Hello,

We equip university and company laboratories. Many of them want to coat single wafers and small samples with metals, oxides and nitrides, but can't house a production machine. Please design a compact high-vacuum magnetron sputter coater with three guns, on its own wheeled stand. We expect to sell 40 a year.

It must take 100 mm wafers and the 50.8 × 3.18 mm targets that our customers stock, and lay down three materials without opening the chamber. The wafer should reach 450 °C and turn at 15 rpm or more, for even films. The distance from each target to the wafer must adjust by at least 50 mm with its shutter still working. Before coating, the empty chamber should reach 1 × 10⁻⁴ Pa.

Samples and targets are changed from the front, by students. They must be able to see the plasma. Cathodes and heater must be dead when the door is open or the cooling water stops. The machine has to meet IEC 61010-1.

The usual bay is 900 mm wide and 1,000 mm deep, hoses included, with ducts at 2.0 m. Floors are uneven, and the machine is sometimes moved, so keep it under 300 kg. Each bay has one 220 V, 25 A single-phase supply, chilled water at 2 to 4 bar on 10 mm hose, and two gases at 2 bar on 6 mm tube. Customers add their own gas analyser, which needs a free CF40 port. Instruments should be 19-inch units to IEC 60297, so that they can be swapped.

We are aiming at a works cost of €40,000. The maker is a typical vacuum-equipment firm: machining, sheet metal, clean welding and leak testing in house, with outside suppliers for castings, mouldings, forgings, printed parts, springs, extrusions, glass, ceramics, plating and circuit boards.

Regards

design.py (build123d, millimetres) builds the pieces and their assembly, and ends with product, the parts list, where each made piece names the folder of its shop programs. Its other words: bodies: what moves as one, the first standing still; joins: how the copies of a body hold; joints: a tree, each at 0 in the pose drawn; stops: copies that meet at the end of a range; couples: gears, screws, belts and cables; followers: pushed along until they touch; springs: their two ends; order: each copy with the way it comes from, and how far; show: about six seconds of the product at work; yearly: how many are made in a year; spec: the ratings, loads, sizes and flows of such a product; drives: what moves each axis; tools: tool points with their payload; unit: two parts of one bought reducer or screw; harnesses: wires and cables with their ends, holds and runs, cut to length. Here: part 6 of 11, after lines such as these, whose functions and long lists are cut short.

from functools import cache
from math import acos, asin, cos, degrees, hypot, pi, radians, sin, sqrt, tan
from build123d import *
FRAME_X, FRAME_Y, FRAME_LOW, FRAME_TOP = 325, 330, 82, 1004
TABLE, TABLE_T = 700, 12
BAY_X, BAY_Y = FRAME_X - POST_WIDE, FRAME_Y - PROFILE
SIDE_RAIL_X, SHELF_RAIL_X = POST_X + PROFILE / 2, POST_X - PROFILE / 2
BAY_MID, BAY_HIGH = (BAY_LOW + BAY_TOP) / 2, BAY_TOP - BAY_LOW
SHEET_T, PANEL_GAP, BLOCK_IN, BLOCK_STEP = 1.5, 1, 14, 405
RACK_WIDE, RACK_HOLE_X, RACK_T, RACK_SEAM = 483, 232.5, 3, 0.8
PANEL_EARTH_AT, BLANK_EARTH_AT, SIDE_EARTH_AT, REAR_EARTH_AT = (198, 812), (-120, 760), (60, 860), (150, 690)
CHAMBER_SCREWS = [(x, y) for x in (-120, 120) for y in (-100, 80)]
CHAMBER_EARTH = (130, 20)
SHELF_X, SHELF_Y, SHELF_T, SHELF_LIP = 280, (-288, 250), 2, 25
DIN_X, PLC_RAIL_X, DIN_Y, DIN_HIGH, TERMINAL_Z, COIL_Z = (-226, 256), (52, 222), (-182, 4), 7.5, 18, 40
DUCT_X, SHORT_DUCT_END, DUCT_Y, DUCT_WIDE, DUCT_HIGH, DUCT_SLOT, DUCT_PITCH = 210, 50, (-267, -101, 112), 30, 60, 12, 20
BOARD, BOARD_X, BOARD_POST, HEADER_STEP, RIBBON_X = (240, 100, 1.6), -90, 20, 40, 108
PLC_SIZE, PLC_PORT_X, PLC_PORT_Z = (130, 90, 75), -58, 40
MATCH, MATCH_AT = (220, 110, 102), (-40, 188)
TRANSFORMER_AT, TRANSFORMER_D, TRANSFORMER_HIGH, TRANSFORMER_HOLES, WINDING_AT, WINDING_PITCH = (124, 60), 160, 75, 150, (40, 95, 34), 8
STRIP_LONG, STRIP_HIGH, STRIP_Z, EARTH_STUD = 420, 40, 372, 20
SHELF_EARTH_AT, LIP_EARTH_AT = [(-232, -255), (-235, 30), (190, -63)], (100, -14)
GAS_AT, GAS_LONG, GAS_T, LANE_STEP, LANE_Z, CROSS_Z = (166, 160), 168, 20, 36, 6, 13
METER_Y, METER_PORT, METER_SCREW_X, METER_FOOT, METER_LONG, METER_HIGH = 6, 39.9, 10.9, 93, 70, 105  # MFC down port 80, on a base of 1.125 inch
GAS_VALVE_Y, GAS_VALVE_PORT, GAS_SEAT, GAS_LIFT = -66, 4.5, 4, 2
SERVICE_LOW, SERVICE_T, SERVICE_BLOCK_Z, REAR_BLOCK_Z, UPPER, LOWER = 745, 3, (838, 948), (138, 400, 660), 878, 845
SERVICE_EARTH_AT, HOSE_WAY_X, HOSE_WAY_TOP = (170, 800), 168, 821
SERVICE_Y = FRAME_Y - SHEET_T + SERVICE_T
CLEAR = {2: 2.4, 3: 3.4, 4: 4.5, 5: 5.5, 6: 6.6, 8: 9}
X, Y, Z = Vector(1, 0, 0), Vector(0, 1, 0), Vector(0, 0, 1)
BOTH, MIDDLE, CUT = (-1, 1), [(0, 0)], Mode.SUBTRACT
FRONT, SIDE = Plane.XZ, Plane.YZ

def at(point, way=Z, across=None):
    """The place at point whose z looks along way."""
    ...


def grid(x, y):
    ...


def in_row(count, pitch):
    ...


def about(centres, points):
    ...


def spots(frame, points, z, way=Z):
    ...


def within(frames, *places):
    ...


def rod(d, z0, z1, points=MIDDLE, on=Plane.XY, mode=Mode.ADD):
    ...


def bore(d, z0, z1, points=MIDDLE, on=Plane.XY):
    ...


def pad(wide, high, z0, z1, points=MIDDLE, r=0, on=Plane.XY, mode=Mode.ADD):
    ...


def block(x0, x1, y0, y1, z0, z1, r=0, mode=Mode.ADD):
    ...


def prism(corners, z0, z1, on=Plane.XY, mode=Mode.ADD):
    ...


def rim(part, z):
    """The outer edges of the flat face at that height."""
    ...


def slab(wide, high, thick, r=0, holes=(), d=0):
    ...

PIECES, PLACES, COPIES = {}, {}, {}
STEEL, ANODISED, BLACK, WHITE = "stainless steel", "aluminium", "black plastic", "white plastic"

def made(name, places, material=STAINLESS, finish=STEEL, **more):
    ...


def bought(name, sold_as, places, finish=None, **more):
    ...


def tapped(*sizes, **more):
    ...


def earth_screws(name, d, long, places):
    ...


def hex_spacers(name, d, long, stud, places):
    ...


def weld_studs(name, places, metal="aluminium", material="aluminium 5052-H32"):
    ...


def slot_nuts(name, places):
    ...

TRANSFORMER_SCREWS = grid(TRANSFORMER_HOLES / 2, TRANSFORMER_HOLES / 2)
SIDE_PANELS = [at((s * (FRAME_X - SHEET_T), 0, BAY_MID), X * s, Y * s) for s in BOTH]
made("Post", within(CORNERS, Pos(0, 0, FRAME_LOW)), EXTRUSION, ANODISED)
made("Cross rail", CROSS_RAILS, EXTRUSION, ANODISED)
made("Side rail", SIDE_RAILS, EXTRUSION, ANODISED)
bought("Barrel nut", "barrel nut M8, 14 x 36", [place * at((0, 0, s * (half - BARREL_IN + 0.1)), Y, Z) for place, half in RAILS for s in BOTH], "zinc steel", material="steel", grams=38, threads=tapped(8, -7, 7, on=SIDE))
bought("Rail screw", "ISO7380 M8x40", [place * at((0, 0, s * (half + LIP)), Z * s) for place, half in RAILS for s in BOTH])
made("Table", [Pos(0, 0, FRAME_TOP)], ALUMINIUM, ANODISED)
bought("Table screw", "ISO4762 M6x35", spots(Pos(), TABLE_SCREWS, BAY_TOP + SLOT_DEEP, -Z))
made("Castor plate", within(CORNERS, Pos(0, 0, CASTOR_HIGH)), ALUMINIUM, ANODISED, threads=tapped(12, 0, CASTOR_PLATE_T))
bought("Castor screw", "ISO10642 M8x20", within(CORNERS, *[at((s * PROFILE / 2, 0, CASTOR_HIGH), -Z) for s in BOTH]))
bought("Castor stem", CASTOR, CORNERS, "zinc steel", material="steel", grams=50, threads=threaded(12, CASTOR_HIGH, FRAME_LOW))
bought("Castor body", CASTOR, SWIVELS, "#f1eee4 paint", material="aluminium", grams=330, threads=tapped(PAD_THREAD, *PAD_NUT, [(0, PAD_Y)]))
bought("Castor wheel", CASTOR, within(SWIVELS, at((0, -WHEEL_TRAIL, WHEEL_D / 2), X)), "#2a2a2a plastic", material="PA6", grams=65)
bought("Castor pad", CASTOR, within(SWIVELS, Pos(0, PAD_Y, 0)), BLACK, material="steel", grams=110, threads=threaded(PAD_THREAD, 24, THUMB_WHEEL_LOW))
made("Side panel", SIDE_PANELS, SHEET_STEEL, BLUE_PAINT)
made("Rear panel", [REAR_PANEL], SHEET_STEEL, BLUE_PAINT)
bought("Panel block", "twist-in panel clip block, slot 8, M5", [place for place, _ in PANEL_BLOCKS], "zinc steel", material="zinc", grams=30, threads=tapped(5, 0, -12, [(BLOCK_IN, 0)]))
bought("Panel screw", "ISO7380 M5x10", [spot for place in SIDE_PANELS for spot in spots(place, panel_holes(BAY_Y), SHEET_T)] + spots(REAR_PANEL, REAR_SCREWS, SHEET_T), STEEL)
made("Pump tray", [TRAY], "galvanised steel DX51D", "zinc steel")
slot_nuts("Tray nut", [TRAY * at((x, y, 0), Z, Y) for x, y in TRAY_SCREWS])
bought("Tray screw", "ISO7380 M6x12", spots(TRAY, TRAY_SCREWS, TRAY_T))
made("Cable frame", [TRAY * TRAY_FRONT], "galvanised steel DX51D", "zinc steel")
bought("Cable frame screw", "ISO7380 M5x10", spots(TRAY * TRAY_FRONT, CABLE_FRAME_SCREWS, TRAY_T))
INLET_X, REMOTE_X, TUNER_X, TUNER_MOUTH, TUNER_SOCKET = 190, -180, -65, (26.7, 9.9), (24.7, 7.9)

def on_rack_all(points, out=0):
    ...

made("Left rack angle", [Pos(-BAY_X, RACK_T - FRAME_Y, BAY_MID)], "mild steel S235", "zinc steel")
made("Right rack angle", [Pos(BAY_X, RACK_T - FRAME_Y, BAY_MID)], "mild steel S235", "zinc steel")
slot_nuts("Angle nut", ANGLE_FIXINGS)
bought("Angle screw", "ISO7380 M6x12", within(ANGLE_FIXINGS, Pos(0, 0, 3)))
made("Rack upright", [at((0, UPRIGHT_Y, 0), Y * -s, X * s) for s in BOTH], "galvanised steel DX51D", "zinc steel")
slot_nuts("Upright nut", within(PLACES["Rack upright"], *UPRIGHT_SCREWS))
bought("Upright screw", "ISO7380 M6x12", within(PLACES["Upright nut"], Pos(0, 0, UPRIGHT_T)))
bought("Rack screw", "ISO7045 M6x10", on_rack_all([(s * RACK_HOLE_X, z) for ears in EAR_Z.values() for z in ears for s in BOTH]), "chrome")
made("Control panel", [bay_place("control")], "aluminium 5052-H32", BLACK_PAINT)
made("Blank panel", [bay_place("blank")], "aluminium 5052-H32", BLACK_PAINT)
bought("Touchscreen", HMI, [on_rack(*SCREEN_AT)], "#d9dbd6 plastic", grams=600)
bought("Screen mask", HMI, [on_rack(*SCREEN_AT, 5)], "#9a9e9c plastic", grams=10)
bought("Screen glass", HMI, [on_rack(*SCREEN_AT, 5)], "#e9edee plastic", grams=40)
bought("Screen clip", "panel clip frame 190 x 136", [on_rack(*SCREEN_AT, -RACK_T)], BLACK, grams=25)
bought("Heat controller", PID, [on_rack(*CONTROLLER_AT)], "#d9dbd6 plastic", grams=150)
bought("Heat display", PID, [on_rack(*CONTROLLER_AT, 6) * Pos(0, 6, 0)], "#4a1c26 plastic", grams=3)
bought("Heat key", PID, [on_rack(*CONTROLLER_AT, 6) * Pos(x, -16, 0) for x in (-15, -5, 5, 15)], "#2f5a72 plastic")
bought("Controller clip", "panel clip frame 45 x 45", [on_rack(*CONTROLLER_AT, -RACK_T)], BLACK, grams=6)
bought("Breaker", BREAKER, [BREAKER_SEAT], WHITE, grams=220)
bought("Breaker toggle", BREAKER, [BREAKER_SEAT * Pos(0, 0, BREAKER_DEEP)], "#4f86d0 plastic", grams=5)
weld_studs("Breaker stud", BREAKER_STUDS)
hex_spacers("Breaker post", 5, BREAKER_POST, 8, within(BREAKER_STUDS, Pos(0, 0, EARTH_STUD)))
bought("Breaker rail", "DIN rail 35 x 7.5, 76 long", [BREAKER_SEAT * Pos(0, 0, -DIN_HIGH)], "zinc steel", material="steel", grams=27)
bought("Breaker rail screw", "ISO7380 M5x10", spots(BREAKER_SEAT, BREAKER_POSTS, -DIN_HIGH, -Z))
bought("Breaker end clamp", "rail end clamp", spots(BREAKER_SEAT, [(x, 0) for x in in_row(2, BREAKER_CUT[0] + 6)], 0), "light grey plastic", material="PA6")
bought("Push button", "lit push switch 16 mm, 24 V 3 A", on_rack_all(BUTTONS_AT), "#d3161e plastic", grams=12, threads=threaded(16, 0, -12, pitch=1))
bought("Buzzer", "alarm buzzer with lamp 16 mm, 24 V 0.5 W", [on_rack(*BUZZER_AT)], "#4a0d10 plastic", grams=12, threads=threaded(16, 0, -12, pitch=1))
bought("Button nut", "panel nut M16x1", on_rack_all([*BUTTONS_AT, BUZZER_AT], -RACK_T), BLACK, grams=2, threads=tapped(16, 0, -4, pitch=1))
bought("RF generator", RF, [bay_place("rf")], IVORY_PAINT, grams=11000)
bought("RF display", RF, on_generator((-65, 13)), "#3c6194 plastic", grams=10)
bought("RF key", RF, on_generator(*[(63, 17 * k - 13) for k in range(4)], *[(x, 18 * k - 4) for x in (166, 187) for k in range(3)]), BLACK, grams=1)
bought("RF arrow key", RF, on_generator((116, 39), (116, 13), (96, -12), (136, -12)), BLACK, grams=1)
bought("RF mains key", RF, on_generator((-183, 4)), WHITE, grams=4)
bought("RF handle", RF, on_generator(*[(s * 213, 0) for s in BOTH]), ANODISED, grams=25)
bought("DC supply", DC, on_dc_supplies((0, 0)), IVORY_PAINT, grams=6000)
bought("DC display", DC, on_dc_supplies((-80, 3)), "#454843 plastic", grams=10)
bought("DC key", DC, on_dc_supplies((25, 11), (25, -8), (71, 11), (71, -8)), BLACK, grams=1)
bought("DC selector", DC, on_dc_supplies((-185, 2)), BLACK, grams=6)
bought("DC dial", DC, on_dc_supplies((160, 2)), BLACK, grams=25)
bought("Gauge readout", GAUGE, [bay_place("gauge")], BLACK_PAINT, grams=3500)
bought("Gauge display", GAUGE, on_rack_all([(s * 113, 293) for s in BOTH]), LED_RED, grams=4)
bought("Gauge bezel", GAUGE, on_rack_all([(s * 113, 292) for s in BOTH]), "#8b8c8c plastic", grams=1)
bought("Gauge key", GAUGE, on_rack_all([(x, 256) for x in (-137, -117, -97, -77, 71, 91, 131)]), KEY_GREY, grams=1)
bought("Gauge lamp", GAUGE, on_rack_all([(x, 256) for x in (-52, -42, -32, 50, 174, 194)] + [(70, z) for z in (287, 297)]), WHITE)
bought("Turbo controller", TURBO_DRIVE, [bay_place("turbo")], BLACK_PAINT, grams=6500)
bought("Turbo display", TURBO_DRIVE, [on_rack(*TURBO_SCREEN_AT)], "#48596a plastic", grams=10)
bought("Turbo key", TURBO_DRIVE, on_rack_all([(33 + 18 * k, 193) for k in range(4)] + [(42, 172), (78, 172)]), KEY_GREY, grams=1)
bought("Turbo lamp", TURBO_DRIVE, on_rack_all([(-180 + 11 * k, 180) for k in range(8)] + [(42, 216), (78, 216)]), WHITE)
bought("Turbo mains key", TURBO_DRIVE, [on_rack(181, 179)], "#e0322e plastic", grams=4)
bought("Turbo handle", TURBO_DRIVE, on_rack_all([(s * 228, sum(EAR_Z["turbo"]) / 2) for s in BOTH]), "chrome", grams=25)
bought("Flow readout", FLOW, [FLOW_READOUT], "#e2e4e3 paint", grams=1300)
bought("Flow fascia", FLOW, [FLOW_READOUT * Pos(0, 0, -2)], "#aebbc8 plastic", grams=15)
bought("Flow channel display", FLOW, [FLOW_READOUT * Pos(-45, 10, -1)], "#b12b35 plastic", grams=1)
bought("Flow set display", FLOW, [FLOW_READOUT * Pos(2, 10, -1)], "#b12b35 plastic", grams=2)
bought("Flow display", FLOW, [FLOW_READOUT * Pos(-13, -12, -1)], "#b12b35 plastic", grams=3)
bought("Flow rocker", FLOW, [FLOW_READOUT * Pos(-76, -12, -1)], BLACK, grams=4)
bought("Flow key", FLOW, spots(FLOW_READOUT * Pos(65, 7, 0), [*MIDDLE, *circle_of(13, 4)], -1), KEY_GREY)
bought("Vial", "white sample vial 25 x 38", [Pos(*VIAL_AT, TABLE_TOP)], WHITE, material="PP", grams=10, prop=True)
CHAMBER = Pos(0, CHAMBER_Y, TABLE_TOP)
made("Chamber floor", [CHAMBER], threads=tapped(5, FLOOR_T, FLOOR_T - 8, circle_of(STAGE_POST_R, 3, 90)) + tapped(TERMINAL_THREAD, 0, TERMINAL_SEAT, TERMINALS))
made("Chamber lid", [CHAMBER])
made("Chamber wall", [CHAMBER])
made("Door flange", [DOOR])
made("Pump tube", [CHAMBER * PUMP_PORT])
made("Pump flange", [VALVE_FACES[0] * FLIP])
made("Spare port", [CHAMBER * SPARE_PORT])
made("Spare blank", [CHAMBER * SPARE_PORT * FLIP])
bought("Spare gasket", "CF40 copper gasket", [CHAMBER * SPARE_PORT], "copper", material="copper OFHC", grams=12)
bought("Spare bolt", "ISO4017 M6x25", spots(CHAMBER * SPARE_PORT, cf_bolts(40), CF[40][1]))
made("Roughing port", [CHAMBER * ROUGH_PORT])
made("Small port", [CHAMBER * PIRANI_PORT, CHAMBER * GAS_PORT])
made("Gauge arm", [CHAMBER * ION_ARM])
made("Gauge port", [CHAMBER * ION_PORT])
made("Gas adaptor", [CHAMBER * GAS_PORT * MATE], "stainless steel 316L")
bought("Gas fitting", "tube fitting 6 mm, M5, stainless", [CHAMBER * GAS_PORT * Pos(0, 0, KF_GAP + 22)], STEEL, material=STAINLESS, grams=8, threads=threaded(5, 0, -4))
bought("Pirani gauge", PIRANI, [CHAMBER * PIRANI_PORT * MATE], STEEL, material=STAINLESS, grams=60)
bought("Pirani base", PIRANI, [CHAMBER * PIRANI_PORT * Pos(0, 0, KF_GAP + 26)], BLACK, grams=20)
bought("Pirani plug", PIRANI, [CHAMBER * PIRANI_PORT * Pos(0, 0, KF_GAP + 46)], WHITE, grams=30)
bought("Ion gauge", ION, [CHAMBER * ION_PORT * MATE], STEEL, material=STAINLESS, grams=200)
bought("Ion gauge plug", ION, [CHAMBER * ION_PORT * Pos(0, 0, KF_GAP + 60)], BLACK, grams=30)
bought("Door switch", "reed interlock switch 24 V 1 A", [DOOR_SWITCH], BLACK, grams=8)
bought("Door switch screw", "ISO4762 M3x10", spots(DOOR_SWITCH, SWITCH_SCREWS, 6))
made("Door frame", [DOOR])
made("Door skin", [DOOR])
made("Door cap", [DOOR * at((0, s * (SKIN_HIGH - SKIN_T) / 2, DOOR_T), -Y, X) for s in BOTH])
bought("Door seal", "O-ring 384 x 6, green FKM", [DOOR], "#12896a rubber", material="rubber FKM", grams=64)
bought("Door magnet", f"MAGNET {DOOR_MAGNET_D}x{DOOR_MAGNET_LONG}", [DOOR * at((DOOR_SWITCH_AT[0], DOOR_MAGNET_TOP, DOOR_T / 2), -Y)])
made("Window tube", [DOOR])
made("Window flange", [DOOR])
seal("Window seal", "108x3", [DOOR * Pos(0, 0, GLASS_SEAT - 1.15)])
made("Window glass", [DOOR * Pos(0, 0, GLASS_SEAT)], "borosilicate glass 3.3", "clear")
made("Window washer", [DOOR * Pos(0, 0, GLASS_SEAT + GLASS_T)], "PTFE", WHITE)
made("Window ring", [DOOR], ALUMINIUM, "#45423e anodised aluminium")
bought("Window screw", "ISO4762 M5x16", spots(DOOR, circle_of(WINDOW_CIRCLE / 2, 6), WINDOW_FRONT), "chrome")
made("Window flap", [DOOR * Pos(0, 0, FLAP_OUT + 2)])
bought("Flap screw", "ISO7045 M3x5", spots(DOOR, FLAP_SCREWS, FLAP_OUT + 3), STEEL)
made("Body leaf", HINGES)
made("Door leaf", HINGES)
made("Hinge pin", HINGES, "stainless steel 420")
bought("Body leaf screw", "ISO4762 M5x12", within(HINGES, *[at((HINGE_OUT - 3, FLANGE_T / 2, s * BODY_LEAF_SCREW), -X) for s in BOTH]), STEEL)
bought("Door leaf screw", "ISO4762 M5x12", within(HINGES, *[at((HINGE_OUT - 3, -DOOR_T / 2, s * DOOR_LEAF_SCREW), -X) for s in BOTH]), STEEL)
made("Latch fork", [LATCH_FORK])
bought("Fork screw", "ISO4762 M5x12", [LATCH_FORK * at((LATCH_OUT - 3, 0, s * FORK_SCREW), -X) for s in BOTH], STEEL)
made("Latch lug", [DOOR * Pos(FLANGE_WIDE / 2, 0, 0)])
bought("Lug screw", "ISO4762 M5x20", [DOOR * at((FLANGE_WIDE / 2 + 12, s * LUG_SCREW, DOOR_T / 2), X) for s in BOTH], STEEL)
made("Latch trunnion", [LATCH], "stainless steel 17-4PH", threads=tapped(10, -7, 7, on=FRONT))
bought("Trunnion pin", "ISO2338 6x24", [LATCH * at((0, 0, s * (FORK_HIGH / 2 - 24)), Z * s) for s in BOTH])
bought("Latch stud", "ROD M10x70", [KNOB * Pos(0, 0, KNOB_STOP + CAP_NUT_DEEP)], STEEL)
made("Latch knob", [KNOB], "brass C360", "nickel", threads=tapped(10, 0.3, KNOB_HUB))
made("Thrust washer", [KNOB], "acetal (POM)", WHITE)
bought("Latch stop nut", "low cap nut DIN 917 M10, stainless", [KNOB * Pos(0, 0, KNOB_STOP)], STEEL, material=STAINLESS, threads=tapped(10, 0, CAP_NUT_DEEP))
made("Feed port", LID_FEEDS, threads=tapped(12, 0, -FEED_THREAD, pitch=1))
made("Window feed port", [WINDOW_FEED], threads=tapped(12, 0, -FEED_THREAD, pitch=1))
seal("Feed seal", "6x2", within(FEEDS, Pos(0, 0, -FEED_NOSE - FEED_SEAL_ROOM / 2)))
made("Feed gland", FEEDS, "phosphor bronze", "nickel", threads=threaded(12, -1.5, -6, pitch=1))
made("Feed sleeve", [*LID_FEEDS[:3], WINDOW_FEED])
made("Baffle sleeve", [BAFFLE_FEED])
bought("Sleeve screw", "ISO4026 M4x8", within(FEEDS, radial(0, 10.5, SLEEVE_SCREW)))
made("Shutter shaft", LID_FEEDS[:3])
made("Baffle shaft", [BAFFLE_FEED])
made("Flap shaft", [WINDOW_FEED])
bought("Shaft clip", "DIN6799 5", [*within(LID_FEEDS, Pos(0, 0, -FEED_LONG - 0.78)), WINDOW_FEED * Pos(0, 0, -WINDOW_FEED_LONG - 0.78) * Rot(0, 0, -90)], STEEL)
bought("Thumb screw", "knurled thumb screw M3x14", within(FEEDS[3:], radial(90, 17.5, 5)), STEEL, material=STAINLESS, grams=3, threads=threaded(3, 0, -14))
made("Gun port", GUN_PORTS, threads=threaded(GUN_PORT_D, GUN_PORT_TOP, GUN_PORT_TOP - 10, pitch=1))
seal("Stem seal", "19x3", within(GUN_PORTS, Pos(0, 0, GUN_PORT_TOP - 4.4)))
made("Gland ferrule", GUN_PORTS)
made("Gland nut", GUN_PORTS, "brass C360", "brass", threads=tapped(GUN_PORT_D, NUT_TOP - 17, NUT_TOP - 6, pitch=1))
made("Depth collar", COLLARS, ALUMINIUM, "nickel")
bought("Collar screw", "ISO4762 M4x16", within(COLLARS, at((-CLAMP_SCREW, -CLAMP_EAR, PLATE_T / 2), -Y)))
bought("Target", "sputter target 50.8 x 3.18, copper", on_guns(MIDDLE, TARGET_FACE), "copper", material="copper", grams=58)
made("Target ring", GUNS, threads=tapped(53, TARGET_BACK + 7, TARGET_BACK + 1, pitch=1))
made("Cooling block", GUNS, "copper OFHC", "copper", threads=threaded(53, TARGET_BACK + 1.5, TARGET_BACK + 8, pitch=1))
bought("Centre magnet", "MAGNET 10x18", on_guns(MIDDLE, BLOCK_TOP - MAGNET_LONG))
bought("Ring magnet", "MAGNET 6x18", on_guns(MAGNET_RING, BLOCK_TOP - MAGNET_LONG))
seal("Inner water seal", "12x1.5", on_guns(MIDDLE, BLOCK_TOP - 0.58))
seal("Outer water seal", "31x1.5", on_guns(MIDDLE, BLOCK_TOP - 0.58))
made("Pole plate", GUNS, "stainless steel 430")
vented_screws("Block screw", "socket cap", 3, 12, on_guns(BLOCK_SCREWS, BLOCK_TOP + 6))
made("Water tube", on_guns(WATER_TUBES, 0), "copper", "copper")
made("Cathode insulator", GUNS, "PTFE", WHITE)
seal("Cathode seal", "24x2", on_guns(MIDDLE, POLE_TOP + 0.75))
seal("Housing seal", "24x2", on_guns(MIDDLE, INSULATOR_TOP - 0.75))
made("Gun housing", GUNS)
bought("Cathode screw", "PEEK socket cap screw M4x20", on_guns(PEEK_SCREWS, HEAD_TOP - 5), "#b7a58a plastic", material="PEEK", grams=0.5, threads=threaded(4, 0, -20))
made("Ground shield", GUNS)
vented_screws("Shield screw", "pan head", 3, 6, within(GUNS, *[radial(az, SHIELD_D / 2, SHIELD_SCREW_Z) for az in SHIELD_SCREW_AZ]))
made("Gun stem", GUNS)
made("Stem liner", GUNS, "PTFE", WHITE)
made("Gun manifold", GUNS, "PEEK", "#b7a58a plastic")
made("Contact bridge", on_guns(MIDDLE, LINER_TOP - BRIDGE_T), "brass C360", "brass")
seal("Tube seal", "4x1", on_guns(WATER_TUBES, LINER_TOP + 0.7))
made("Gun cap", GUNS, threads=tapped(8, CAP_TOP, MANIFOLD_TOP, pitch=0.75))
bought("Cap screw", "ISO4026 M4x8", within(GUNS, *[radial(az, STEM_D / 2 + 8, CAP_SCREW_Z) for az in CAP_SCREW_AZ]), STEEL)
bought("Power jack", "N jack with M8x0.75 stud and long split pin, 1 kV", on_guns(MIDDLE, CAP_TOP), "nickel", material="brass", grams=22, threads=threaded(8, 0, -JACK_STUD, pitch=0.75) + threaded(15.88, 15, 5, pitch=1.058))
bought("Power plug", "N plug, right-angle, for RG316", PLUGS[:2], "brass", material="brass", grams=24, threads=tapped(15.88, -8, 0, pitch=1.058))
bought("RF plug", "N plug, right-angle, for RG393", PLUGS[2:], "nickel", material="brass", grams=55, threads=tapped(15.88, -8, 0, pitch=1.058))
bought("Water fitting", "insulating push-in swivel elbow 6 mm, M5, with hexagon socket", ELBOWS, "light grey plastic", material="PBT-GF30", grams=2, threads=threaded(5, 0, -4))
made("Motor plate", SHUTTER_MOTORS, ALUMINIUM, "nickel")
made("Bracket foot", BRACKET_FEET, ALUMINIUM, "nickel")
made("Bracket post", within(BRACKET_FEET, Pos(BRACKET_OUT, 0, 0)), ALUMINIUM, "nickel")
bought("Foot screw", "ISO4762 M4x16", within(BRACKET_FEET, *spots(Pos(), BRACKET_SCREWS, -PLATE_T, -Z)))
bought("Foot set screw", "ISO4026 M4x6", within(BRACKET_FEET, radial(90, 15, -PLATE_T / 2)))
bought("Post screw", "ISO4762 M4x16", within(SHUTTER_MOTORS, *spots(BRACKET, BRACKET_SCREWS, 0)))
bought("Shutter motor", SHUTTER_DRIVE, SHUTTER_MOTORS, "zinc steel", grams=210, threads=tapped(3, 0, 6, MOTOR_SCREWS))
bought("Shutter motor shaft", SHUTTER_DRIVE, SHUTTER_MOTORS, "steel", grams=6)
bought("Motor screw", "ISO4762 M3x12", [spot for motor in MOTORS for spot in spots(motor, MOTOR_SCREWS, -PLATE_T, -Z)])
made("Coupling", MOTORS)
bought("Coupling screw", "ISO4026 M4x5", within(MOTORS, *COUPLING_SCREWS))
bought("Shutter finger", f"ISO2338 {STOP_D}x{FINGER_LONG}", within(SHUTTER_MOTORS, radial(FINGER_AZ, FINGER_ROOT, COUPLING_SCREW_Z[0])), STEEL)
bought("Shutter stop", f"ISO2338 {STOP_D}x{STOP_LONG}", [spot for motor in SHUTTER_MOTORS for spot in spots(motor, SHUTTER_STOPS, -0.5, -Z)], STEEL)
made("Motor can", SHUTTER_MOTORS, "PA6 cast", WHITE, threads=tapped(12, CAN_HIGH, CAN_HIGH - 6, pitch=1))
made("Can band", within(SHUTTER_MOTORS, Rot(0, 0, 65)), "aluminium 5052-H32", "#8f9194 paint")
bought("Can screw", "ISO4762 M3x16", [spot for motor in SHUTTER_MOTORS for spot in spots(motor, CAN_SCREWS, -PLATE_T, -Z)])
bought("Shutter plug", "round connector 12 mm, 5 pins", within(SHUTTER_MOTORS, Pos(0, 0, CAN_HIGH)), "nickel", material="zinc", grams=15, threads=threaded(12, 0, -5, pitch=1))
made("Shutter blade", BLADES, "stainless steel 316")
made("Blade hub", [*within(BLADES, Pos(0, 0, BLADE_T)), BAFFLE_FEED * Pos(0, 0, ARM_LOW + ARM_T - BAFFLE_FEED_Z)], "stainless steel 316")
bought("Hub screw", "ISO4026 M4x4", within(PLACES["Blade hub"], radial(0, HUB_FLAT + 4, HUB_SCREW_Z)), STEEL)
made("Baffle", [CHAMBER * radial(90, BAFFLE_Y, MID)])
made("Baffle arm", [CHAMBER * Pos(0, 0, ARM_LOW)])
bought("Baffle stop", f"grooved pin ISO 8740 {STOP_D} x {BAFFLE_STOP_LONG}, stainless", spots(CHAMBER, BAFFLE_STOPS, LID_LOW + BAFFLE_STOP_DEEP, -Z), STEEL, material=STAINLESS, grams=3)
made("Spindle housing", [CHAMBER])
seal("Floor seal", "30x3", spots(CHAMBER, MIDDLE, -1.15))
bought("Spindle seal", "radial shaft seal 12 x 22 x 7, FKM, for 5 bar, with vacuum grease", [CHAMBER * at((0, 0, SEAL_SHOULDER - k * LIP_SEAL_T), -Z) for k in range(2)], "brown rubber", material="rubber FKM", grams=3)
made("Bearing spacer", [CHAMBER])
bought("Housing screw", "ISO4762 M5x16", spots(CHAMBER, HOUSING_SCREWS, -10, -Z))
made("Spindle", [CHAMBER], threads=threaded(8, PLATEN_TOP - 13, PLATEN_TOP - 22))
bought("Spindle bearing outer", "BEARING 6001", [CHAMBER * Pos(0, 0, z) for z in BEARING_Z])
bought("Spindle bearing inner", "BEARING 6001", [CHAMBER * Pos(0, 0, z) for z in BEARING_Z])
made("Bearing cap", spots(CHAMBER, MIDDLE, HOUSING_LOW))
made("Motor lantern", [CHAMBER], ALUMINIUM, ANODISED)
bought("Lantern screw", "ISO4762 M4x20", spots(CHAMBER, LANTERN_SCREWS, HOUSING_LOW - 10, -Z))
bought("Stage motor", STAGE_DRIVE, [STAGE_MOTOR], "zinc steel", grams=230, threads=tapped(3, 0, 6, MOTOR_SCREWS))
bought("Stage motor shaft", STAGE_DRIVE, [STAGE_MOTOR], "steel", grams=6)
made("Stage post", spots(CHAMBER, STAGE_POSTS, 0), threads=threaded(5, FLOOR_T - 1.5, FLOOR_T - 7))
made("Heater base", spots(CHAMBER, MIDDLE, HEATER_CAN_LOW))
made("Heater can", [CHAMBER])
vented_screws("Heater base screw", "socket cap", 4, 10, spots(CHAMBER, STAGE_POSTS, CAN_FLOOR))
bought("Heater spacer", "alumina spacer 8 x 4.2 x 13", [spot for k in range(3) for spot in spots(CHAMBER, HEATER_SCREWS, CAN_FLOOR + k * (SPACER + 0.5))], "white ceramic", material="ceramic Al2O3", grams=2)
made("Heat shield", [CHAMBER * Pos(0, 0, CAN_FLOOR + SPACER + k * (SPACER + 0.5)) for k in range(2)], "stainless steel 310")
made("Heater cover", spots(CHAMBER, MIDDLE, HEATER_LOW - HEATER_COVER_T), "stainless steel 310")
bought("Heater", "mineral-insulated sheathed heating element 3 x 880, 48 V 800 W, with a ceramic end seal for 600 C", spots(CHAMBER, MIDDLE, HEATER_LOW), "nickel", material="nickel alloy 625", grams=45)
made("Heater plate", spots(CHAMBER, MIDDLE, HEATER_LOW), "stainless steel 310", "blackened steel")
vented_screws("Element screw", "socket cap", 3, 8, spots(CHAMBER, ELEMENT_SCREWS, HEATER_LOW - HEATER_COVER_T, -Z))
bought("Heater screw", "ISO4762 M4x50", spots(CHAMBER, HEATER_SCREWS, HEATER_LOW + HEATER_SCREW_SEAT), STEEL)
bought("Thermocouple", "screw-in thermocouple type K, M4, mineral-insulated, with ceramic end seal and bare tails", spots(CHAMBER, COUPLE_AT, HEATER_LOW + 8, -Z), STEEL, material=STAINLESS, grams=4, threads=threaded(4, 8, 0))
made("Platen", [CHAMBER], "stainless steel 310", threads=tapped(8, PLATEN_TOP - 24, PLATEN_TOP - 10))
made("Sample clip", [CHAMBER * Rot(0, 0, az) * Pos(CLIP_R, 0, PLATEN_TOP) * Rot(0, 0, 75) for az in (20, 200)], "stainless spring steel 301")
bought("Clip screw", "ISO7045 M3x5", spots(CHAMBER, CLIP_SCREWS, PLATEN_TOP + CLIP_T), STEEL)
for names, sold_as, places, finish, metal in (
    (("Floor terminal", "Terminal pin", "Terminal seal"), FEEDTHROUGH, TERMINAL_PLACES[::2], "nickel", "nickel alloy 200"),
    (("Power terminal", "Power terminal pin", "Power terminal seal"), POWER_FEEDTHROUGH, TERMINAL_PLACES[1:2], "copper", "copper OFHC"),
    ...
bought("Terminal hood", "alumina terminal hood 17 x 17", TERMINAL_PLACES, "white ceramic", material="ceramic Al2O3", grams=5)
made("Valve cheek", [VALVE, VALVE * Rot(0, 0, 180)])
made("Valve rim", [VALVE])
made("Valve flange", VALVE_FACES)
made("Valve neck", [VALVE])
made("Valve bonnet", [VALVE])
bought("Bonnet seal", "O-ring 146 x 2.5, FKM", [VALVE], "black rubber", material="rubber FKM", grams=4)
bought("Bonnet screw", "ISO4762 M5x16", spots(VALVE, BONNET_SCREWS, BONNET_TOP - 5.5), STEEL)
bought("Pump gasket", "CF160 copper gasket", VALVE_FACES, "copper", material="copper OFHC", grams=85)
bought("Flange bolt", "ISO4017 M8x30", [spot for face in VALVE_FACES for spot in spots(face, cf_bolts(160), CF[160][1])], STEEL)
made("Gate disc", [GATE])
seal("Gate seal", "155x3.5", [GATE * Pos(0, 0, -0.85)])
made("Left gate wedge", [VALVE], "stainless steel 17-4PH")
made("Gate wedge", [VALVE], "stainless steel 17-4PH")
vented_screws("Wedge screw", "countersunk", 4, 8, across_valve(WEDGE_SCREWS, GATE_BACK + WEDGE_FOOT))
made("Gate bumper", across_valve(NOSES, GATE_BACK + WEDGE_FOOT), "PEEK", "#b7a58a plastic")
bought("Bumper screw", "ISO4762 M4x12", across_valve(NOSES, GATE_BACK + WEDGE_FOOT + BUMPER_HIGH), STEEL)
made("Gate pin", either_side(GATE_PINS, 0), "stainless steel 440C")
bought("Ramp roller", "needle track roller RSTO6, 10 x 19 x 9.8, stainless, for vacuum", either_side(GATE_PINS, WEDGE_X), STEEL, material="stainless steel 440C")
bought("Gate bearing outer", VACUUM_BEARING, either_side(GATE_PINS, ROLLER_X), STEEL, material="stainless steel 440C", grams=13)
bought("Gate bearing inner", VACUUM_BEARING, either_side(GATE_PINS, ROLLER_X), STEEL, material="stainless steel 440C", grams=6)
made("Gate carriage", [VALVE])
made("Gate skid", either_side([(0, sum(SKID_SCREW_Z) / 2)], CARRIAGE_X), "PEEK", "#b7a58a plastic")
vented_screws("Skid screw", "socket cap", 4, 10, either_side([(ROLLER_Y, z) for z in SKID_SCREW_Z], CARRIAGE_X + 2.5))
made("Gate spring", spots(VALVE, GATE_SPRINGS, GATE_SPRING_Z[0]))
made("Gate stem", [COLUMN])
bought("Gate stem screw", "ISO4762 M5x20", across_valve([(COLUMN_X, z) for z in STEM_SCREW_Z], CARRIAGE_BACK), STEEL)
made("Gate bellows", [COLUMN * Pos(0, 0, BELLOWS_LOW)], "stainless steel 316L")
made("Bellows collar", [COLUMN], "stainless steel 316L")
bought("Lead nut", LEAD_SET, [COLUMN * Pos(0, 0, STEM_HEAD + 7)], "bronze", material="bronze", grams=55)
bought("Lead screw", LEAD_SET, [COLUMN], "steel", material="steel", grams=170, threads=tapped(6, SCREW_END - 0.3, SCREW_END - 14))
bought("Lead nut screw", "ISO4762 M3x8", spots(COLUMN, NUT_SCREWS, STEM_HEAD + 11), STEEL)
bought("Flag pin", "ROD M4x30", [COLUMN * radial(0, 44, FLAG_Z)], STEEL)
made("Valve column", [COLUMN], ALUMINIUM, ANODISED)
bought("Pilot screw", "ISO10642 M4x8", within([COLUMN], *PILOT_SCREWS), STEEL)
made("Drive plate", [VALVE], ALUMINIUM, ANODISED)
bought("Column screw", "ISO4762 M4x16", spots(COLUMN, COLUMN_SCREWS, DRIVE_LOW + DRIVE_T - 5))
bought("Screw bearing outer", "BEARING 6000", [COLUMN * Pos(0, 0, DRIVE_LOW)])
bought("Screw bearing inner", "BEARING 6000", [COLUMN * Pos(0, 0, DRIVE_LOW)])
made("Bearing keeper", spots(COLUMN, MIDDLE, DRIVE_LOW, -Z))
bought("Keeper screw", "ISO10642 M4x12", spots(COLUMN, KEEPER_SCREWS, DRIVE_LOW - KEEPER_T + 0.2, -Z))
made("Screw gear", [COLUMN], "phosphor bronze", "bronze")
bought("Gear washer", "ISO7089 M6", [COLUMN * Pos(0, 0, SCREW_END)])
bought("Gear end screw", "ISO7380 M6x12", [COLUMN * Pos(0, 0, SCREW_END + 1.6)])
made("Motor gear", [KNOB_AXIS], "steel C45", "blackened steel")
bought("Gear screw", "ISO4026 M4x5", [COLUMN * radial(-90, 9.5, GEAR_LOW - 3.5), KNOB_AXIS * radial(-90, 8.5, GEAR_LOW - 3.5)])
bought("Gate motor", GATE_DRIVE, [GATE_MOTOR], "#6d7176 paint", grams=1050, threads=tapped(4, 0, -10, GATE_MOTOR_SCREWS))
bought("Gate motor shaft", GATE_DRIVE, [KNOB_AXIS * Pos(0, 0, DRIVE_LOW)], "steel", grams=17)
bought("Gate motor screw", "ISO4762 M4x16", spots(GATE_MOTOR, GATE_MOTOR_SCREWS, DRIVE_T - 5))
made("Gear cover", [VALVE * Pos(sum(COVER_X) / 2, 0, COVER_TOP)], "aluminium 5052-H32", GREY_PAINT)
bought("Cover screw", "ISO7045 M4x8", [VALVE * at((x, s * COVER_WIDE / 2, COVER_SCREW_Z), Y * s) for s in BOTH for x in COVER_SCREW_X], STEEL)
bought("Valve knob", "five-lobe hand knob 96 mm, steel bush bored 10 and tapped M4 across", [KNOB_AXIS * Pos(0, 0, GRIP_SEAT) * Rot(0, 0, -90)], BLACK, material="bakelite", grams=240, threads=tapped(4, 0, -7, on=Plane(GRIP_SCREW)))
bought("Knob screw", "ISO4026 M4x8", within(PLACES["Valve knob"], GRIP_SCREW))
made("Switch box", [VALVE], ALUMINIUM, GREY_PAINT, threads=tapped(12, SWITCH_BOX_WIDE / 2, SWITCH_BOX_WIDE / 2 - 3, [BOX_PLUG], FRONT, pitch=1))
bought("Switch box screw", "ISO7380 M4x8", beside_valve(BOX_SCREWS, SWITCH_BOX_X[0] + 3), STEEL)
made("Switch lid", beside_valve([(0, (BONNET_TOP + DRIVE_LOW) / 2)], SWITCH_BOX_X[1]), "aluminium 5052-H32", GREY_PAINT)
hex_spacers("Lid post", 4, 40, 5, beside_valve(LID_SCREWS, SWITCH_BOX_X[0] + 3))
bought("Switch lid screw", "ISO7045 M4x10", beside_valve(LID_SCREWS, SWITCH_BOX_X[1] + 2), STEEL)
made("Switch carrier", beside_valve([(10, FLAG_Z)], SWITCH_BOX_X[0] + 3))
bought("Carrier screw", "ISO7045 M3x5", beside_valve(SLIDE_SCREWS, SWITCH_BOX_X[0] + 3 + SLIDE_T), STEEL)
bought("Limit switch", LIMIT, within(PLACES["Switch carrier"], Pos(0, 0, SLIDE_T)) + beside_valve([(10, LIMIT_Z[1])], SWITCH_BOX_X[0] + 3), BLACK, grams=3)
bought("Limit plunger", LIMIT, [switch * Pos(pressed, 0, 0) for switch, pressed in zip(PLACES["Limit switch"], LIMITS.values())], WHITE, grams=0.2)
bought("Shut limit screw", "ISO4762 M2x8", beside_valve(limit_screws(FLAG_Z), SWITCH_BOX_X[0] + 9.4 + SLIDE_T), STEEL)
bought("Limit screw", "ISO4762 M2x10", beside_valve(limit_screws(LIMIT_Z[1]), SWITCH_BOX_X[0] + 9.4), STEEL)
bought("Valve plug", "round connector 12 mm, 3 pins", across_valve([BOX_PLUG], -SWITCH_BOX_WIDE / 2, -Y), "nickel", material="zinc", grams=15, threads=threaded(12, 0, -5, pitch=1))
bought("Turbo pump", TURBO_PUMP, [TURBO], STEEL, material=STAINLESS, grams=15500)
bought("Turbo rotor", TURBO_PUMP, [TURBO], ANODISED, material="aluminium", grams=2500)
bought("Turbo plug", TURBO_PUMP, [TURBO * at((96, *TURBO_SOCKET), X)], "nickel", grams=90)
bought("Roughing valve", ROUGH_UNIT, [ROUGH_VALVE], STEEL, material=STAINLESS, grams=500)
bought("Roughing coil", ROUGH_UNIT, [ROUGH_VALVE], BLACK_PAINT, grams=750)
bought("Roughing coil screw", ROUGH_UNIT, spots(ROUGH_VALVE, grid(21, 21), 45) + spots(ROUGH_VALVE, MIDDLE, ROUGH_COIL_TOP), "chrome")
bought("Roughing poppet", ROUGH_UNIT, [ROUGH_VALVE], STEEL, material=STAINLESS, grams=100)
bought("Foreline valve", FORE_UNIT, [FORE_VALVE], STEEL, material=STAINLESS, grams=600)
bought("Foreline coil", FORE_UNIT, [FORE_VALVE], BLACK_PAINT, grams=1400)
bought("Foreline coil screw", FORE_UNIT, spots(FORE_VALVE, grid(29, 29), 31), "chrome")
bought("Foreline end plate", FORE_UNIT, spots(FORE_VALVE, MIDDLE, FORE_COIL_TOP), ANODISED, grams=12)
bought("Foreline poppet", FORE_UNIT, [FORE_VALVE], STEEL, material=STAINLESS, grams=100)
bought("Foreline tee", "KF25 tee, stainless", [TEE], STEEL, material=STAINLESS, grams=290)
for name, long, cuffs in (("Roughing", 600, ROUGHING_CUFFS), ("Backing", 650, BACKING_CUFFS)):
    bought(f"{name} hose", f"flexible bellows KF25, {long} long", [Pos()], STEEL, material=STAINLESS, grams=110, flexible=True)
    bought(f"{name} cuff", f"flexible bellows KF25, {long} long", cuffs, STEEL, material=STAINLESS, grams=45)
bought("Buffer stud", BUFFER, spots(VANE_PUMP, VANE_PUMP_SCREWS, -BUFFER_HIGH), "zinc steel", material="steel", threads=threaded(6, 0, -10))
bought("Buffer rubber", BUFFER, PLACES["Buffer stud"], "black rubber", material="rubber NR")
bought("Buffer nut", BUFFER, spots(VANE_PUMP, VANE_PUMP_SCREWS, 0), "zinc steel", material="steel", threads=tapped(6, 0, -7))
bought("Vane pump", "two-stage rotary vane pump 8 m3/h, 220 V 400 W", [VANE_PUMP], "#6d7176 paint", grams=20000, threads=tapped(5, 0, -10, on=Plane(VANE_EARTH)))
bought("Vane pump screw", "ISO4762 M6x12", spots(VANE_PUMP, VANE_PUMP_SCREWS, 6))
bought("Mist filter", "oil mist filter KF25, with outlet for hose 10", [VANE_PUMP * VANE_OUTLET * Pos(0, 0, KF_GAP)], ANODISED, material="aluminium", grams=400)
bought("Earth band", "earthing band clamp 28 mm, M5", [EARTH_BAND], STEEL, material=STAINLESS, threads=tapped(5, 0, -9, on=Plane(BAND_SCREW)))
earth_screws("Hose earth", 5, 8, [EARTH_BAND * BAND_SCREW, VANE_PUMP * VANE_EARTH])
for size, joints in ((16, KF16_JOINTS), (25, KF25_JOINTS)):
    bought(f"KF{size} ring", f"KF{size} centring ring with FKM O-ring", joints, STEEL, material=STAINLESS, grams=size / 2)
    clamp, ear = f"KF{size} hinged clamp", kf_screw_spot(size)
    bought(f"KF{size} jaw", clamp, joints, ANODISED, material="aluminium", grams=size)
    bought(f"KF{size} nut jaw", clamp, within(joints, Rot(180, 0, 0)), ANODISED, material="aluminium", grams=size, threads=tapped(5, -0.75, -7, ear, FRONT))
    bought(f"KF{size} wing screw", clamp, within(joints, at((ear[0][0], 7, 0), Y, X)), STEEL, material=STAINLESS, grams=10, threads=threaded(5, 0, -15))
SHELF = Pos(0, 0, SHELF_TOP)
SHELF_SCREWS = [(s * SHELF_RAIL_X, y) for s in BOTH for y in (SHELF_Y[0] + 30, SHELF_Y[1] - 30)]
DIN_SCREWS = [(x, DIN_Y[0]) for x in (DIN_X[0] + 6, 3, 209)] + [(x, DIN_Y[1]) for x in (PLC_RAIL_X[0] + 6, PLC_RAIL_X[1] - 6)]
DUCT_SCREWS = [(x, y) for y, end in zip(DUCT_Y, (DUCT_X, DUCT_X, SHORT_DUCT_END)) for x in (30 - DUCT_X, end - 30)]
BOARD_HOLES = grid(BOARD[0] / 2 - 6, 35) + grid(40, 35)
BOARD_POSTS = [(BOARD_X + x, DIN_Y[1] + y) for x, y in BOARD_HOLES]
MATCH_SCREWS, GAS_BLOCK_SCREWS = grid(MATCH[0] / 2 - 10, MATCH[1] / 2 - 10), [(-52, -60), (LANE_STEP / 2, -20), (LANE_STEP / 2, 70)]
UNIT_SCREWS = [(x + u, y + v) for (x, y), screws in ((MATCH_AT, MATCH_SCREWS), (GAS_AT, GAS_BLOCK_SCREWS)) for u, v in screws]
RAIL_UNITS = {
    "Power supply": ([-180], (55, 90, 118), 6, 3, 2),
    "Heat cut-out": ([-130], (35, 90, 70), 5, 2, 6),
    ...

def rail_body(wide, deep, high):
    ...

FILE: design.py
def make_end_clamp():
    with BuildPart() as part:
        rail_body(6, 46, 30)
    return part.part


def make_plc():
    with BuildPart() as part:
        rail_body(*PLC_SIZE)
        pad(6.4, 56, PLC_PORT_Z - 2, PLC_SIZE[2], [(PLC_PORT_X, 0)], mode=CUT)  # Mouth of the IDC 40
        block(-PLC_SIZE[0], PLC_PORT_X + 10, -50, 50, PLC_PORT_Z, PLC_SIZE[2], mode=CUT)
        pad(12, 8.5, PLC_SIZE[2] - 2, PLC_SIZE[2], mode=CUT)  # Mouth of the RJ45
    return part.part


def duct(end):
    """Slotted wiring duct, with a bead along each upper edge for its lid."""
    wall, half = 1.5, DUCT_WIDE / 2
    side = [(half, 0), (half, DUCT_HIGH - 2), (half + 0.5, DUCT_HIGH - 2), (half, DUCT_HIGH), (half - wall, DUCT_HIGH), (half - wall, wall)]
    with BuildPart() as part:
        prism([*side, *[(-y, z) for y, z in reversed(side)]], -DUCT_X, end, SIDE)
        pad(DUCT_SLOT, 2 * DUCT_WIDE, 10, DUCT_HIGH, [(x, 0) for x in range(DUCT_PITCH - DUCT_X, end, DUCT_PITCH)], mode=CUT)
        bore(CLEAR[4], 0, wall, [(30 - DUCT_X, 0), (end - 30, 0)])
    return part.part


def duct_lid(end):
    half = DUCT_WIDE / 2
    side = [(half + 0.5, 0), (half + 0.5, -2), (half, -2), (half + 0.5, -4), (half + 1.7, -4), (half + 1.7, 1.2)]
    with BuildPart() as part:
        prism([*side, *[(-y, z) for y, z in reversed(side)]], -DUCT_X, end, SIDE)
    return part.part


def make_interface_board():
    return slab(*BOARD, 3, BOARD_HOLES, 3.2)


def make_matching_network():
    with BuildPart() as part:
        pad(*MATCH[:2], 0, MATCH[2], r=2)
        bore(4, 0, 8, MATCH_SCREWS)
        pad(*TUNER_MOUTH, MATCH[2] - 6, MATCH[2], [TUNER_AT], 2, mode=CUT)  # D-sub 15
        pad(*TUNER_SOCKET, MATCH[2] - 6, MATCH[2], [TUNER_AT], 1.5)
        for jack in MATCH_JACKS:
            rod(16, -8, 0, on=Plane(jack))
    return part.part


def make_heater_transformer():
    """It hangs under the table by its foot; each winding ends in two shrouded terminals."""
    x, y, z = WINDING_AT
    with BuildPart() as part:
        pad(TRANSFORMER_HOLES + 20, TRANSFORMER_HOLES + 20, 0, 3, r=8)
        rod(TRANSFORMER_D, 3, TRANSFORMER_HIGH)
        fillet(rim(part, TRANSFORMER_HIGH), 12)
        block(-x - 18, x + 18, y - 50, y, 3, z + 12, 3)
        pad(5, 16, z - 2.5, z + 2.5, [(s * x + u, y) for s in BOTH for u in in_row(2, WINDING_PITCH)], mode=CUT)
        bore(4, z + 6, z + 12, [(s * x + u, y - 5) for s in BOTH for u in in_row(2, WINDING_PITCH)])
        bore(CLEAR[6], 0, 3, TRANSFORMER_SCREWS)
    return part.part


def make_socket_strip():  # Six IEC 60320 outlets
    with BuildPart() as part:
        pad(30, STRIP_LONG + 40, 0, 3, r=4)
        pad(40, STRIP_LONG, 0, STRIP_HIGH, r=3)
        pad(24, 32, STRIP_HIGH - 16, STRIP_HIGH, [(0, y) for y in OUTLETS], 3, mode=CUT)
        pad(15.5, 23, STRIP_HIGH - 16, STRIP_HIGH, [(0, y) for y in OUTLETS], 3)
        bore(CLEAR[6], 0, 3, STRIP_SCREWS)
    return part.part


def make_mains_box():
    with BuildPart() as part:
        pad(60, 212, 0, 3, r=4)
        pad(64, 176, 3, 48, r=5)
        bore(32, 68, 88, [(0, 26)], FRONT)  # Locking inlet for 25 A
        bore(CLEAR[6], 0, 3, MAINS_SCREWS)
    return part.part


def make_cable_saddle():
    with BuildPart() as part:
        pad(20, 20, 0, 2, r=2)
        pad(8, 12, 2, 6)
        pad(8, 6, 2, 4, mode=CUT)
    return part.part


MATCH_JACKS = [at((85, MATCH[1] / 2 + 8, 92), Y), Pos(65, 30, MATCH[2] + 8)]
TUNER_AT = (TUNER_X - MATCH_AT[0], -32)
MAINS_BOX, MAINS_SCREWS = at((SIDE_RAIL_X, FRAME_Y, 750), Y, -X), [(0, s * 96) for s in BOTH]
STRIP, STRIP_SCREWS, OUTLETS = at((SHELF_RAIL_X, BAY_Y, STRIP_Z), -Y, X), [(0, s * (STRIP_LONG / 2 + 10)) for s in BOTH], in_row(6, -68)
INTERFACE = SHELF * Pos(BOARD_X, DIN_Y[1], BOARD_POST)
TRANSFORMER = at((*TRANSFORMER_AT, FRAME_TOP), -Z, X)
FRAME_EARTH, EARTH_POST = at((SIDE_RAIL_X, -BAY_Y, 860), Y, Z), CHAMBER * at((*CHAMBER_EARTH, 0), -Z, X)
UNIT_GREY, DUCT_GREY = "light grey plastic", "#8d9094 plastic"

made("Shelf", [SHELF], "galvanised steel DX51D", "zinc steel")
slot_nuts("Shelf nut", [SHELF * at((x, y, -SHELF_T), Z, Y) for x, y in SHELF_SCREWS])
bought("Shelf screw", "ISO7380 M6x12", spots(SHELF, SHELF_SCREWS, 0))
bought("Mounting rail", "DIN rail 35 x 7.5, 490 long", [SHELF * Pos(0, DIN_Y[0], 0)], "zinc steel", material="steel", grams=175)
bought("Short rail", "DIN rail 35 x 7.5, 170 long", [SHELF * Pos(0, DIN_Y[1], 0)], "zinc steel", material="steel", grams=60)
bought("Mounting rail screw", "ISO7380 M4x6", spots(SHELF, DIN_SCREWS, 1))
for name, sold_as, finish, grams in (
    ("Power supply", "rail power supply 220 V to 24 V 120 W", UNIT_GREY, 500),
    ("Heat cut-out", "thermal cut-out: safety temperature limiter for type K, 720 C, hand reset, 24 V 3 W, contact 5 A, and a second contact that closes only below a set temperature", UNIT_GREY, 160),
    ("Heater relay", "solid-state relay 220 V 10 A with heat sink, soft-starting for transformers", BLACK, 260),
    ("Motor relay", "rail relay, coil 24 V, change-over contact 16 A", "#3d6fb4 plastic", 60),
    ("Contactor", "three-pole contactor 220 V 25 A, coil 24 V", UNIT_GREY, 380),
    ("Fuse terminals", "three rail fuse terminals with fuses 6.3 x 32, inputs bridged", BLACK, 75),
    ("Neutral terminals", "three rail terminals 4 mm2, bridged", "#2f6fc4 plastic", 30),
    ("Earth terminals", "three rail earth terminals 4 mm2", "#9db82e plastic", 40),
    ("Inlet terminals", "three rail terminals 4 mm2", UNIT_GREY, 28),
):
    bought(name, sold_as, [SHELF * Pos(x, DIN_Y[0], DIN_HIGH) for x in RAIL_UNITS[name][0]], finish, grams=grams)
bought("PLC", "compact PLC 24 V 8 W, 12 inputs, 20 sinking outputs, Ethernet", [SHELF * Pos(sum(PLC_RAIL_X) / 2, DIN_Y[1], DIN_HIGH)], UNIT_GREY, grams=450)
bought("End clamp", "rail end clamp", spots(SHELF, [(x - 15 * s, y) for ends, y in zip((DIN_X, PLC_RAIL_X), DIN_Y) for x, s in zip(ends, BOTH)], DIN_HIGH), UNIT_GREY, material="PA6")
bought("Duct", "slotted wiring duct 30 x 60, 420 long", [SHELF * Pos(0, y, 0) for y in DUCT_Y[:2]], DUCT_GREY, material="PVC")
bought("Short duct", "slotted wiring duct 30 x 60, 260 long", [SHELF * Pos(0, DUCT_Y[2], 0)], DUCT_GREY, material="PVC")
bought("Duct lid", "wiring duct lid 30, 420 long", within(PLACES["Duct"], Pos(0, 0, DUCT_HIGH)), DUCT_GREY, material="PVC")
bought("Short duct lid", "wiring duct lid 30, 260 long", within(PLACES["Short duct"], Pos(0, 0, DUCT_HIGH)), DUCT_GREY, material="PVC")
bought("Duct screw", "ISO7380 M4x6", spots(SHELF, DUCT_SCREWS, 1.5))
hex_spacers("Board post", 3, BOARD_POST, 5, spots(SHELF, BOARD_POSTS, 0))
made("Interface board", [INTERFACE], "FR4", "green")
bought("Board screw", "ISO7045 M3x6", spots(INTERFACE, BOARD_HOLES, BOARD[2]))
bought("Matching network", "automatic RF matching network 13.56 MHz 300 W, with phase detector and servos on its tune and load capacitors, 24 V", spots(SHELF, [MATCH_AT], 0), ANODISED, grams=2600, threads=tapped(4, 0, 8, MATCH_SCREWS))
bought("Unit screw", "ISO7380 M4x8", spots(SHELF, UNIT_SCREWS, -SHELF_T, -Z))
bought("Socket strip", "socket strip, six C13 outlets in three circuits, 220 V 20 A in all", [STRIP], BLACK, grams=650)
slot_nuts("Strip nut", [STRIP * at((x, y, 0), Z, Y) for x, y in STRIP_SCREWS])
bought("Strip screw", "ISO7380 M6x12", spots(STRIP, STRIP_SCREWS, 3))
bought("Mains box", "mains inlet box with filter 220 V 25 A", [MAINS_BOX], "#25272a plastic", grams=650)
bought("Mains plug", "mains inlet box with filter 220 V 25 A", [MAINS_BOX * at((-18, 88, 28), Y)], "nickel", grams=40)
slot_nuts("Mains nut", [MAINS_BOX * at((x, y, 0), Z, Y) for x, y in MAINS_SCREWS])
bought("Mains screw", "ISO7380 M6x12", spots(MAINS_BOX, MAINS_SCREWS, 3))
slot_nuts("Earth nut", [FRAME_EARTH])
hex_spacers("Frame earth stud", 6, EARTH_STUD, 10, [FRAME_EARTH])
earth_screws("Frame earth", 6, 10, [FRAME_EARTH * Pos(0, 0, EARTH_STUD)])
hex_spacers("Chamber earth stud", 5, EARTH_STUD, 7, [EARTH_POST])
earth_screws("Chamber earth", 5, 8, [EARTH_POST * Pos(0, 0, EARTH_STUD)])
CONTROL_EARTH, BLANK_EARTH = within(on_rack_all([PANEL_EARTH_AT, BLANK_EARTH_AT], -RACK_T), Rot(180, 0, 0))
PANEL_EARTHS = [CONTROL_EARTH, at((SERVICE_EARTH_AT[0], SERVICE_Y - SERVICE_T, SERVICE_EARTH_AT[1]), -Y, X), BLANK_EARTH]
COVER_EARTHS = [*within(SIDE_PANELS, at((SIDE_EARTH_AT[0], SIDE_EARTH_AT[1] - BAY_MID, 0), -Z, X)), at((REAR_EARTH_AT[0], FRAME_Y - SHEET_T, REAR_EARTH_AT[1]), -Y, Z)]
SHELF_EARTHS = [*spots(SHELF, SHELF_EARTH_AT, 0), SHELF * at((LIP_EARTH_AT[0], SHELF_Y[1], LIP_EARTH_AT[1]), Y, Z)]
weld_studs("Panel earth stud", PANEL_EARTHS)
weld_studs("Cover earth stud", COVER_EARTHS, "steel", "mild steel S235")
hex_spacers("Shelf earth stud", 5, EARTH_STUD, 8, SHELF_EARTHS)
bought("Shelf earth nut", "serrated lock nut M5", within(SHELF_EARTHS, Pos(0, 0, -SHELF_T)), "zinc steel", material="steel", threads=tapped(5, 0, -4))
for name, places in (("Panel", PANEL_EARTHS), ("Cover", COVER_EARTHS), ("Shelf", SHELF_EARTHS)):
    earth_screws(f"{name} earth", 5, 10, within(places, Pos(0, 0, EARTH_STUD)))
bought("Heater transformer", "potted toroidal safety isolating transformer 220 V to 48 V, 850 VA", [TRANSFORMER], BLACK, grams=6500)
bought("Transformer screw", "ISO4762 M6x10", spots(TRANSFORMER, TRANSFORMER_SCREWS, 3))
bought("Chamber screw", "ISO4762 M8x20", spots(CHAMBER, CHAMBER_SCREWS, -TABLE_T, -Z))


# ---------------------------------------------------------------- Gas block
# Each gas runs forward along its lane: inlet, flow controller, shut-off valve. The third lane lets air in through a filter.
# A cross gallery gathers all three for the outlet.

GAS_BLOCK = SHELF * Pos(*GAS_AT, 0)
LANES, VENT_LANE, GAS_END = (0, LANE_STEP), -LANE_STEP, GAS_LONG / 2
CROSS_Y = GAS_VALVE_Y - GAS_VALVE_PORT
GAS_INLETS, GAS_OUTLET = [(x, GAS_END - 14) for x in LANES], (-66, CROSS_Y)
METERS, GAS_VALVES = [(x, METER_Y) for x in LANES], [(x, GAS_VALVE_Y) for x in (*LANES, VENT_LANE)]
METER_SCREWS, GAS_VALVE_SCREWS = grid(METER_SCREW_X, METER_PORT), [(s * 13, 0) for s in BOTH]
METER_PORTS, GAS_VALVE_PORTS = [(0, s * METER_PORT) for s in BOTH], [(0, s * GAS_VALVE_PORT) for s in BOTH]
GAS_X = (GAS_OUTLET[0] - 14, 1.5 * LANE_STEP)
# Mouth and depth of each gallery; the last takes the air filter
GALLERIES = [
    *[(at((x, GAS_END, LANE_Z), Y), GAS_END - METER_Y - METER_PORT + 2) for x in LANES],
    *[(at((x, -GAS_END, LANE_Z), -Y), GAS_END + METER_Y - METER_PORT + 2) for x in LANES],
    (at((GAS_X[0], CROSS_Y, CROSS_Z), -X), LANE_STEP - GAS_X[0] + 2),
    (at((VENT_LANE, -GAS_END, LANE_Z), -Y), GAS_END + GAS_VALVE_Y + GAS_VALVE_PORT + 2),
]
GAS_SEALS = about(METERS, METER_PORTS) + about(GAS_VALVES, GAS_VALVE_PORTS)

def make_gas_block():
    step = (-LANE_STEP / 2, GAS_VALVE_Y + 16)
    with BuildPart() as part:
        prism([(GAS_X[0], -GAS_END), (GAS_X[1], -GAS_END), (GAS_X[1], GAS_END), (step[0], GAS_END), step, (GAS_X[0], step[1])], 0, GAS_T)
        fillet(part.edges().filter_by(Axis.Z).sort_by_distance(step)[0], 10)
        for mouth, deep in GALLERIES:
            bore(4.2, -deep, 0, on=Plane(mouth))
            bore(5, -7, 0, on=Plane(mouth))
        bore(3, LANE_Z, GAS_T, about(METERS, METER_PORTS) + about(GAS_VALVES, GAS_VALVE_PORTS[1:]))
        bore(3, CROSS_Z, GAS_T, about(GAS_VALVES, GAS_VALVE_PORTS[:1]))
        bore(7, GAS_T - 1.2, GAS_T, GAS_SEALS)
        bore(5, LANE_Z, GAS_T, GAS_INLETS)
        bore(5, CROSS_Z - 1, GAS_T, [GAS_OUTLET])
        bore(4, GAS_T - 9, GAS_T, about(METERS, METER_SCREWS))
        bore(3, GAS_T - 7, GAS_T, about(GAS_VALVES, GAS_VALVE_SCREWS))
        bore(4, 0, 9, GAS_BLOCK_SCREWS)
    return part.part


def make_flow_controller():
    with BuildPart() as part:
        pad(28.6, METER_FOOT, 0, 10, r=2)
        pad(28.6, METER_LONG, 10, METER_HIGH, r=2)
        bore(CLEAR[4], 0, 10, METER_SCREWS)
        bore(3, 0, 8, METER_PORTS)
        bore(3.2, -METER_PORT, METER_PORT, [(0, 6)], FRONT)
    return part.part


def make_gas_valve():
    with BuildPart() as part:
        pad(34, 22, 0, 8, r=2)
        rod(20, 8, 45)
        bore(CLEAR[3], 0, 8, GAS_VALVE_SCREWS)
        bore(3, 0, GAS_SEAT, GAS_VALVE_PORTS)
        bore(13.1, GAS_SEAT, GAS_SEAT + 20 + GAS_LIFT)
    return part.part
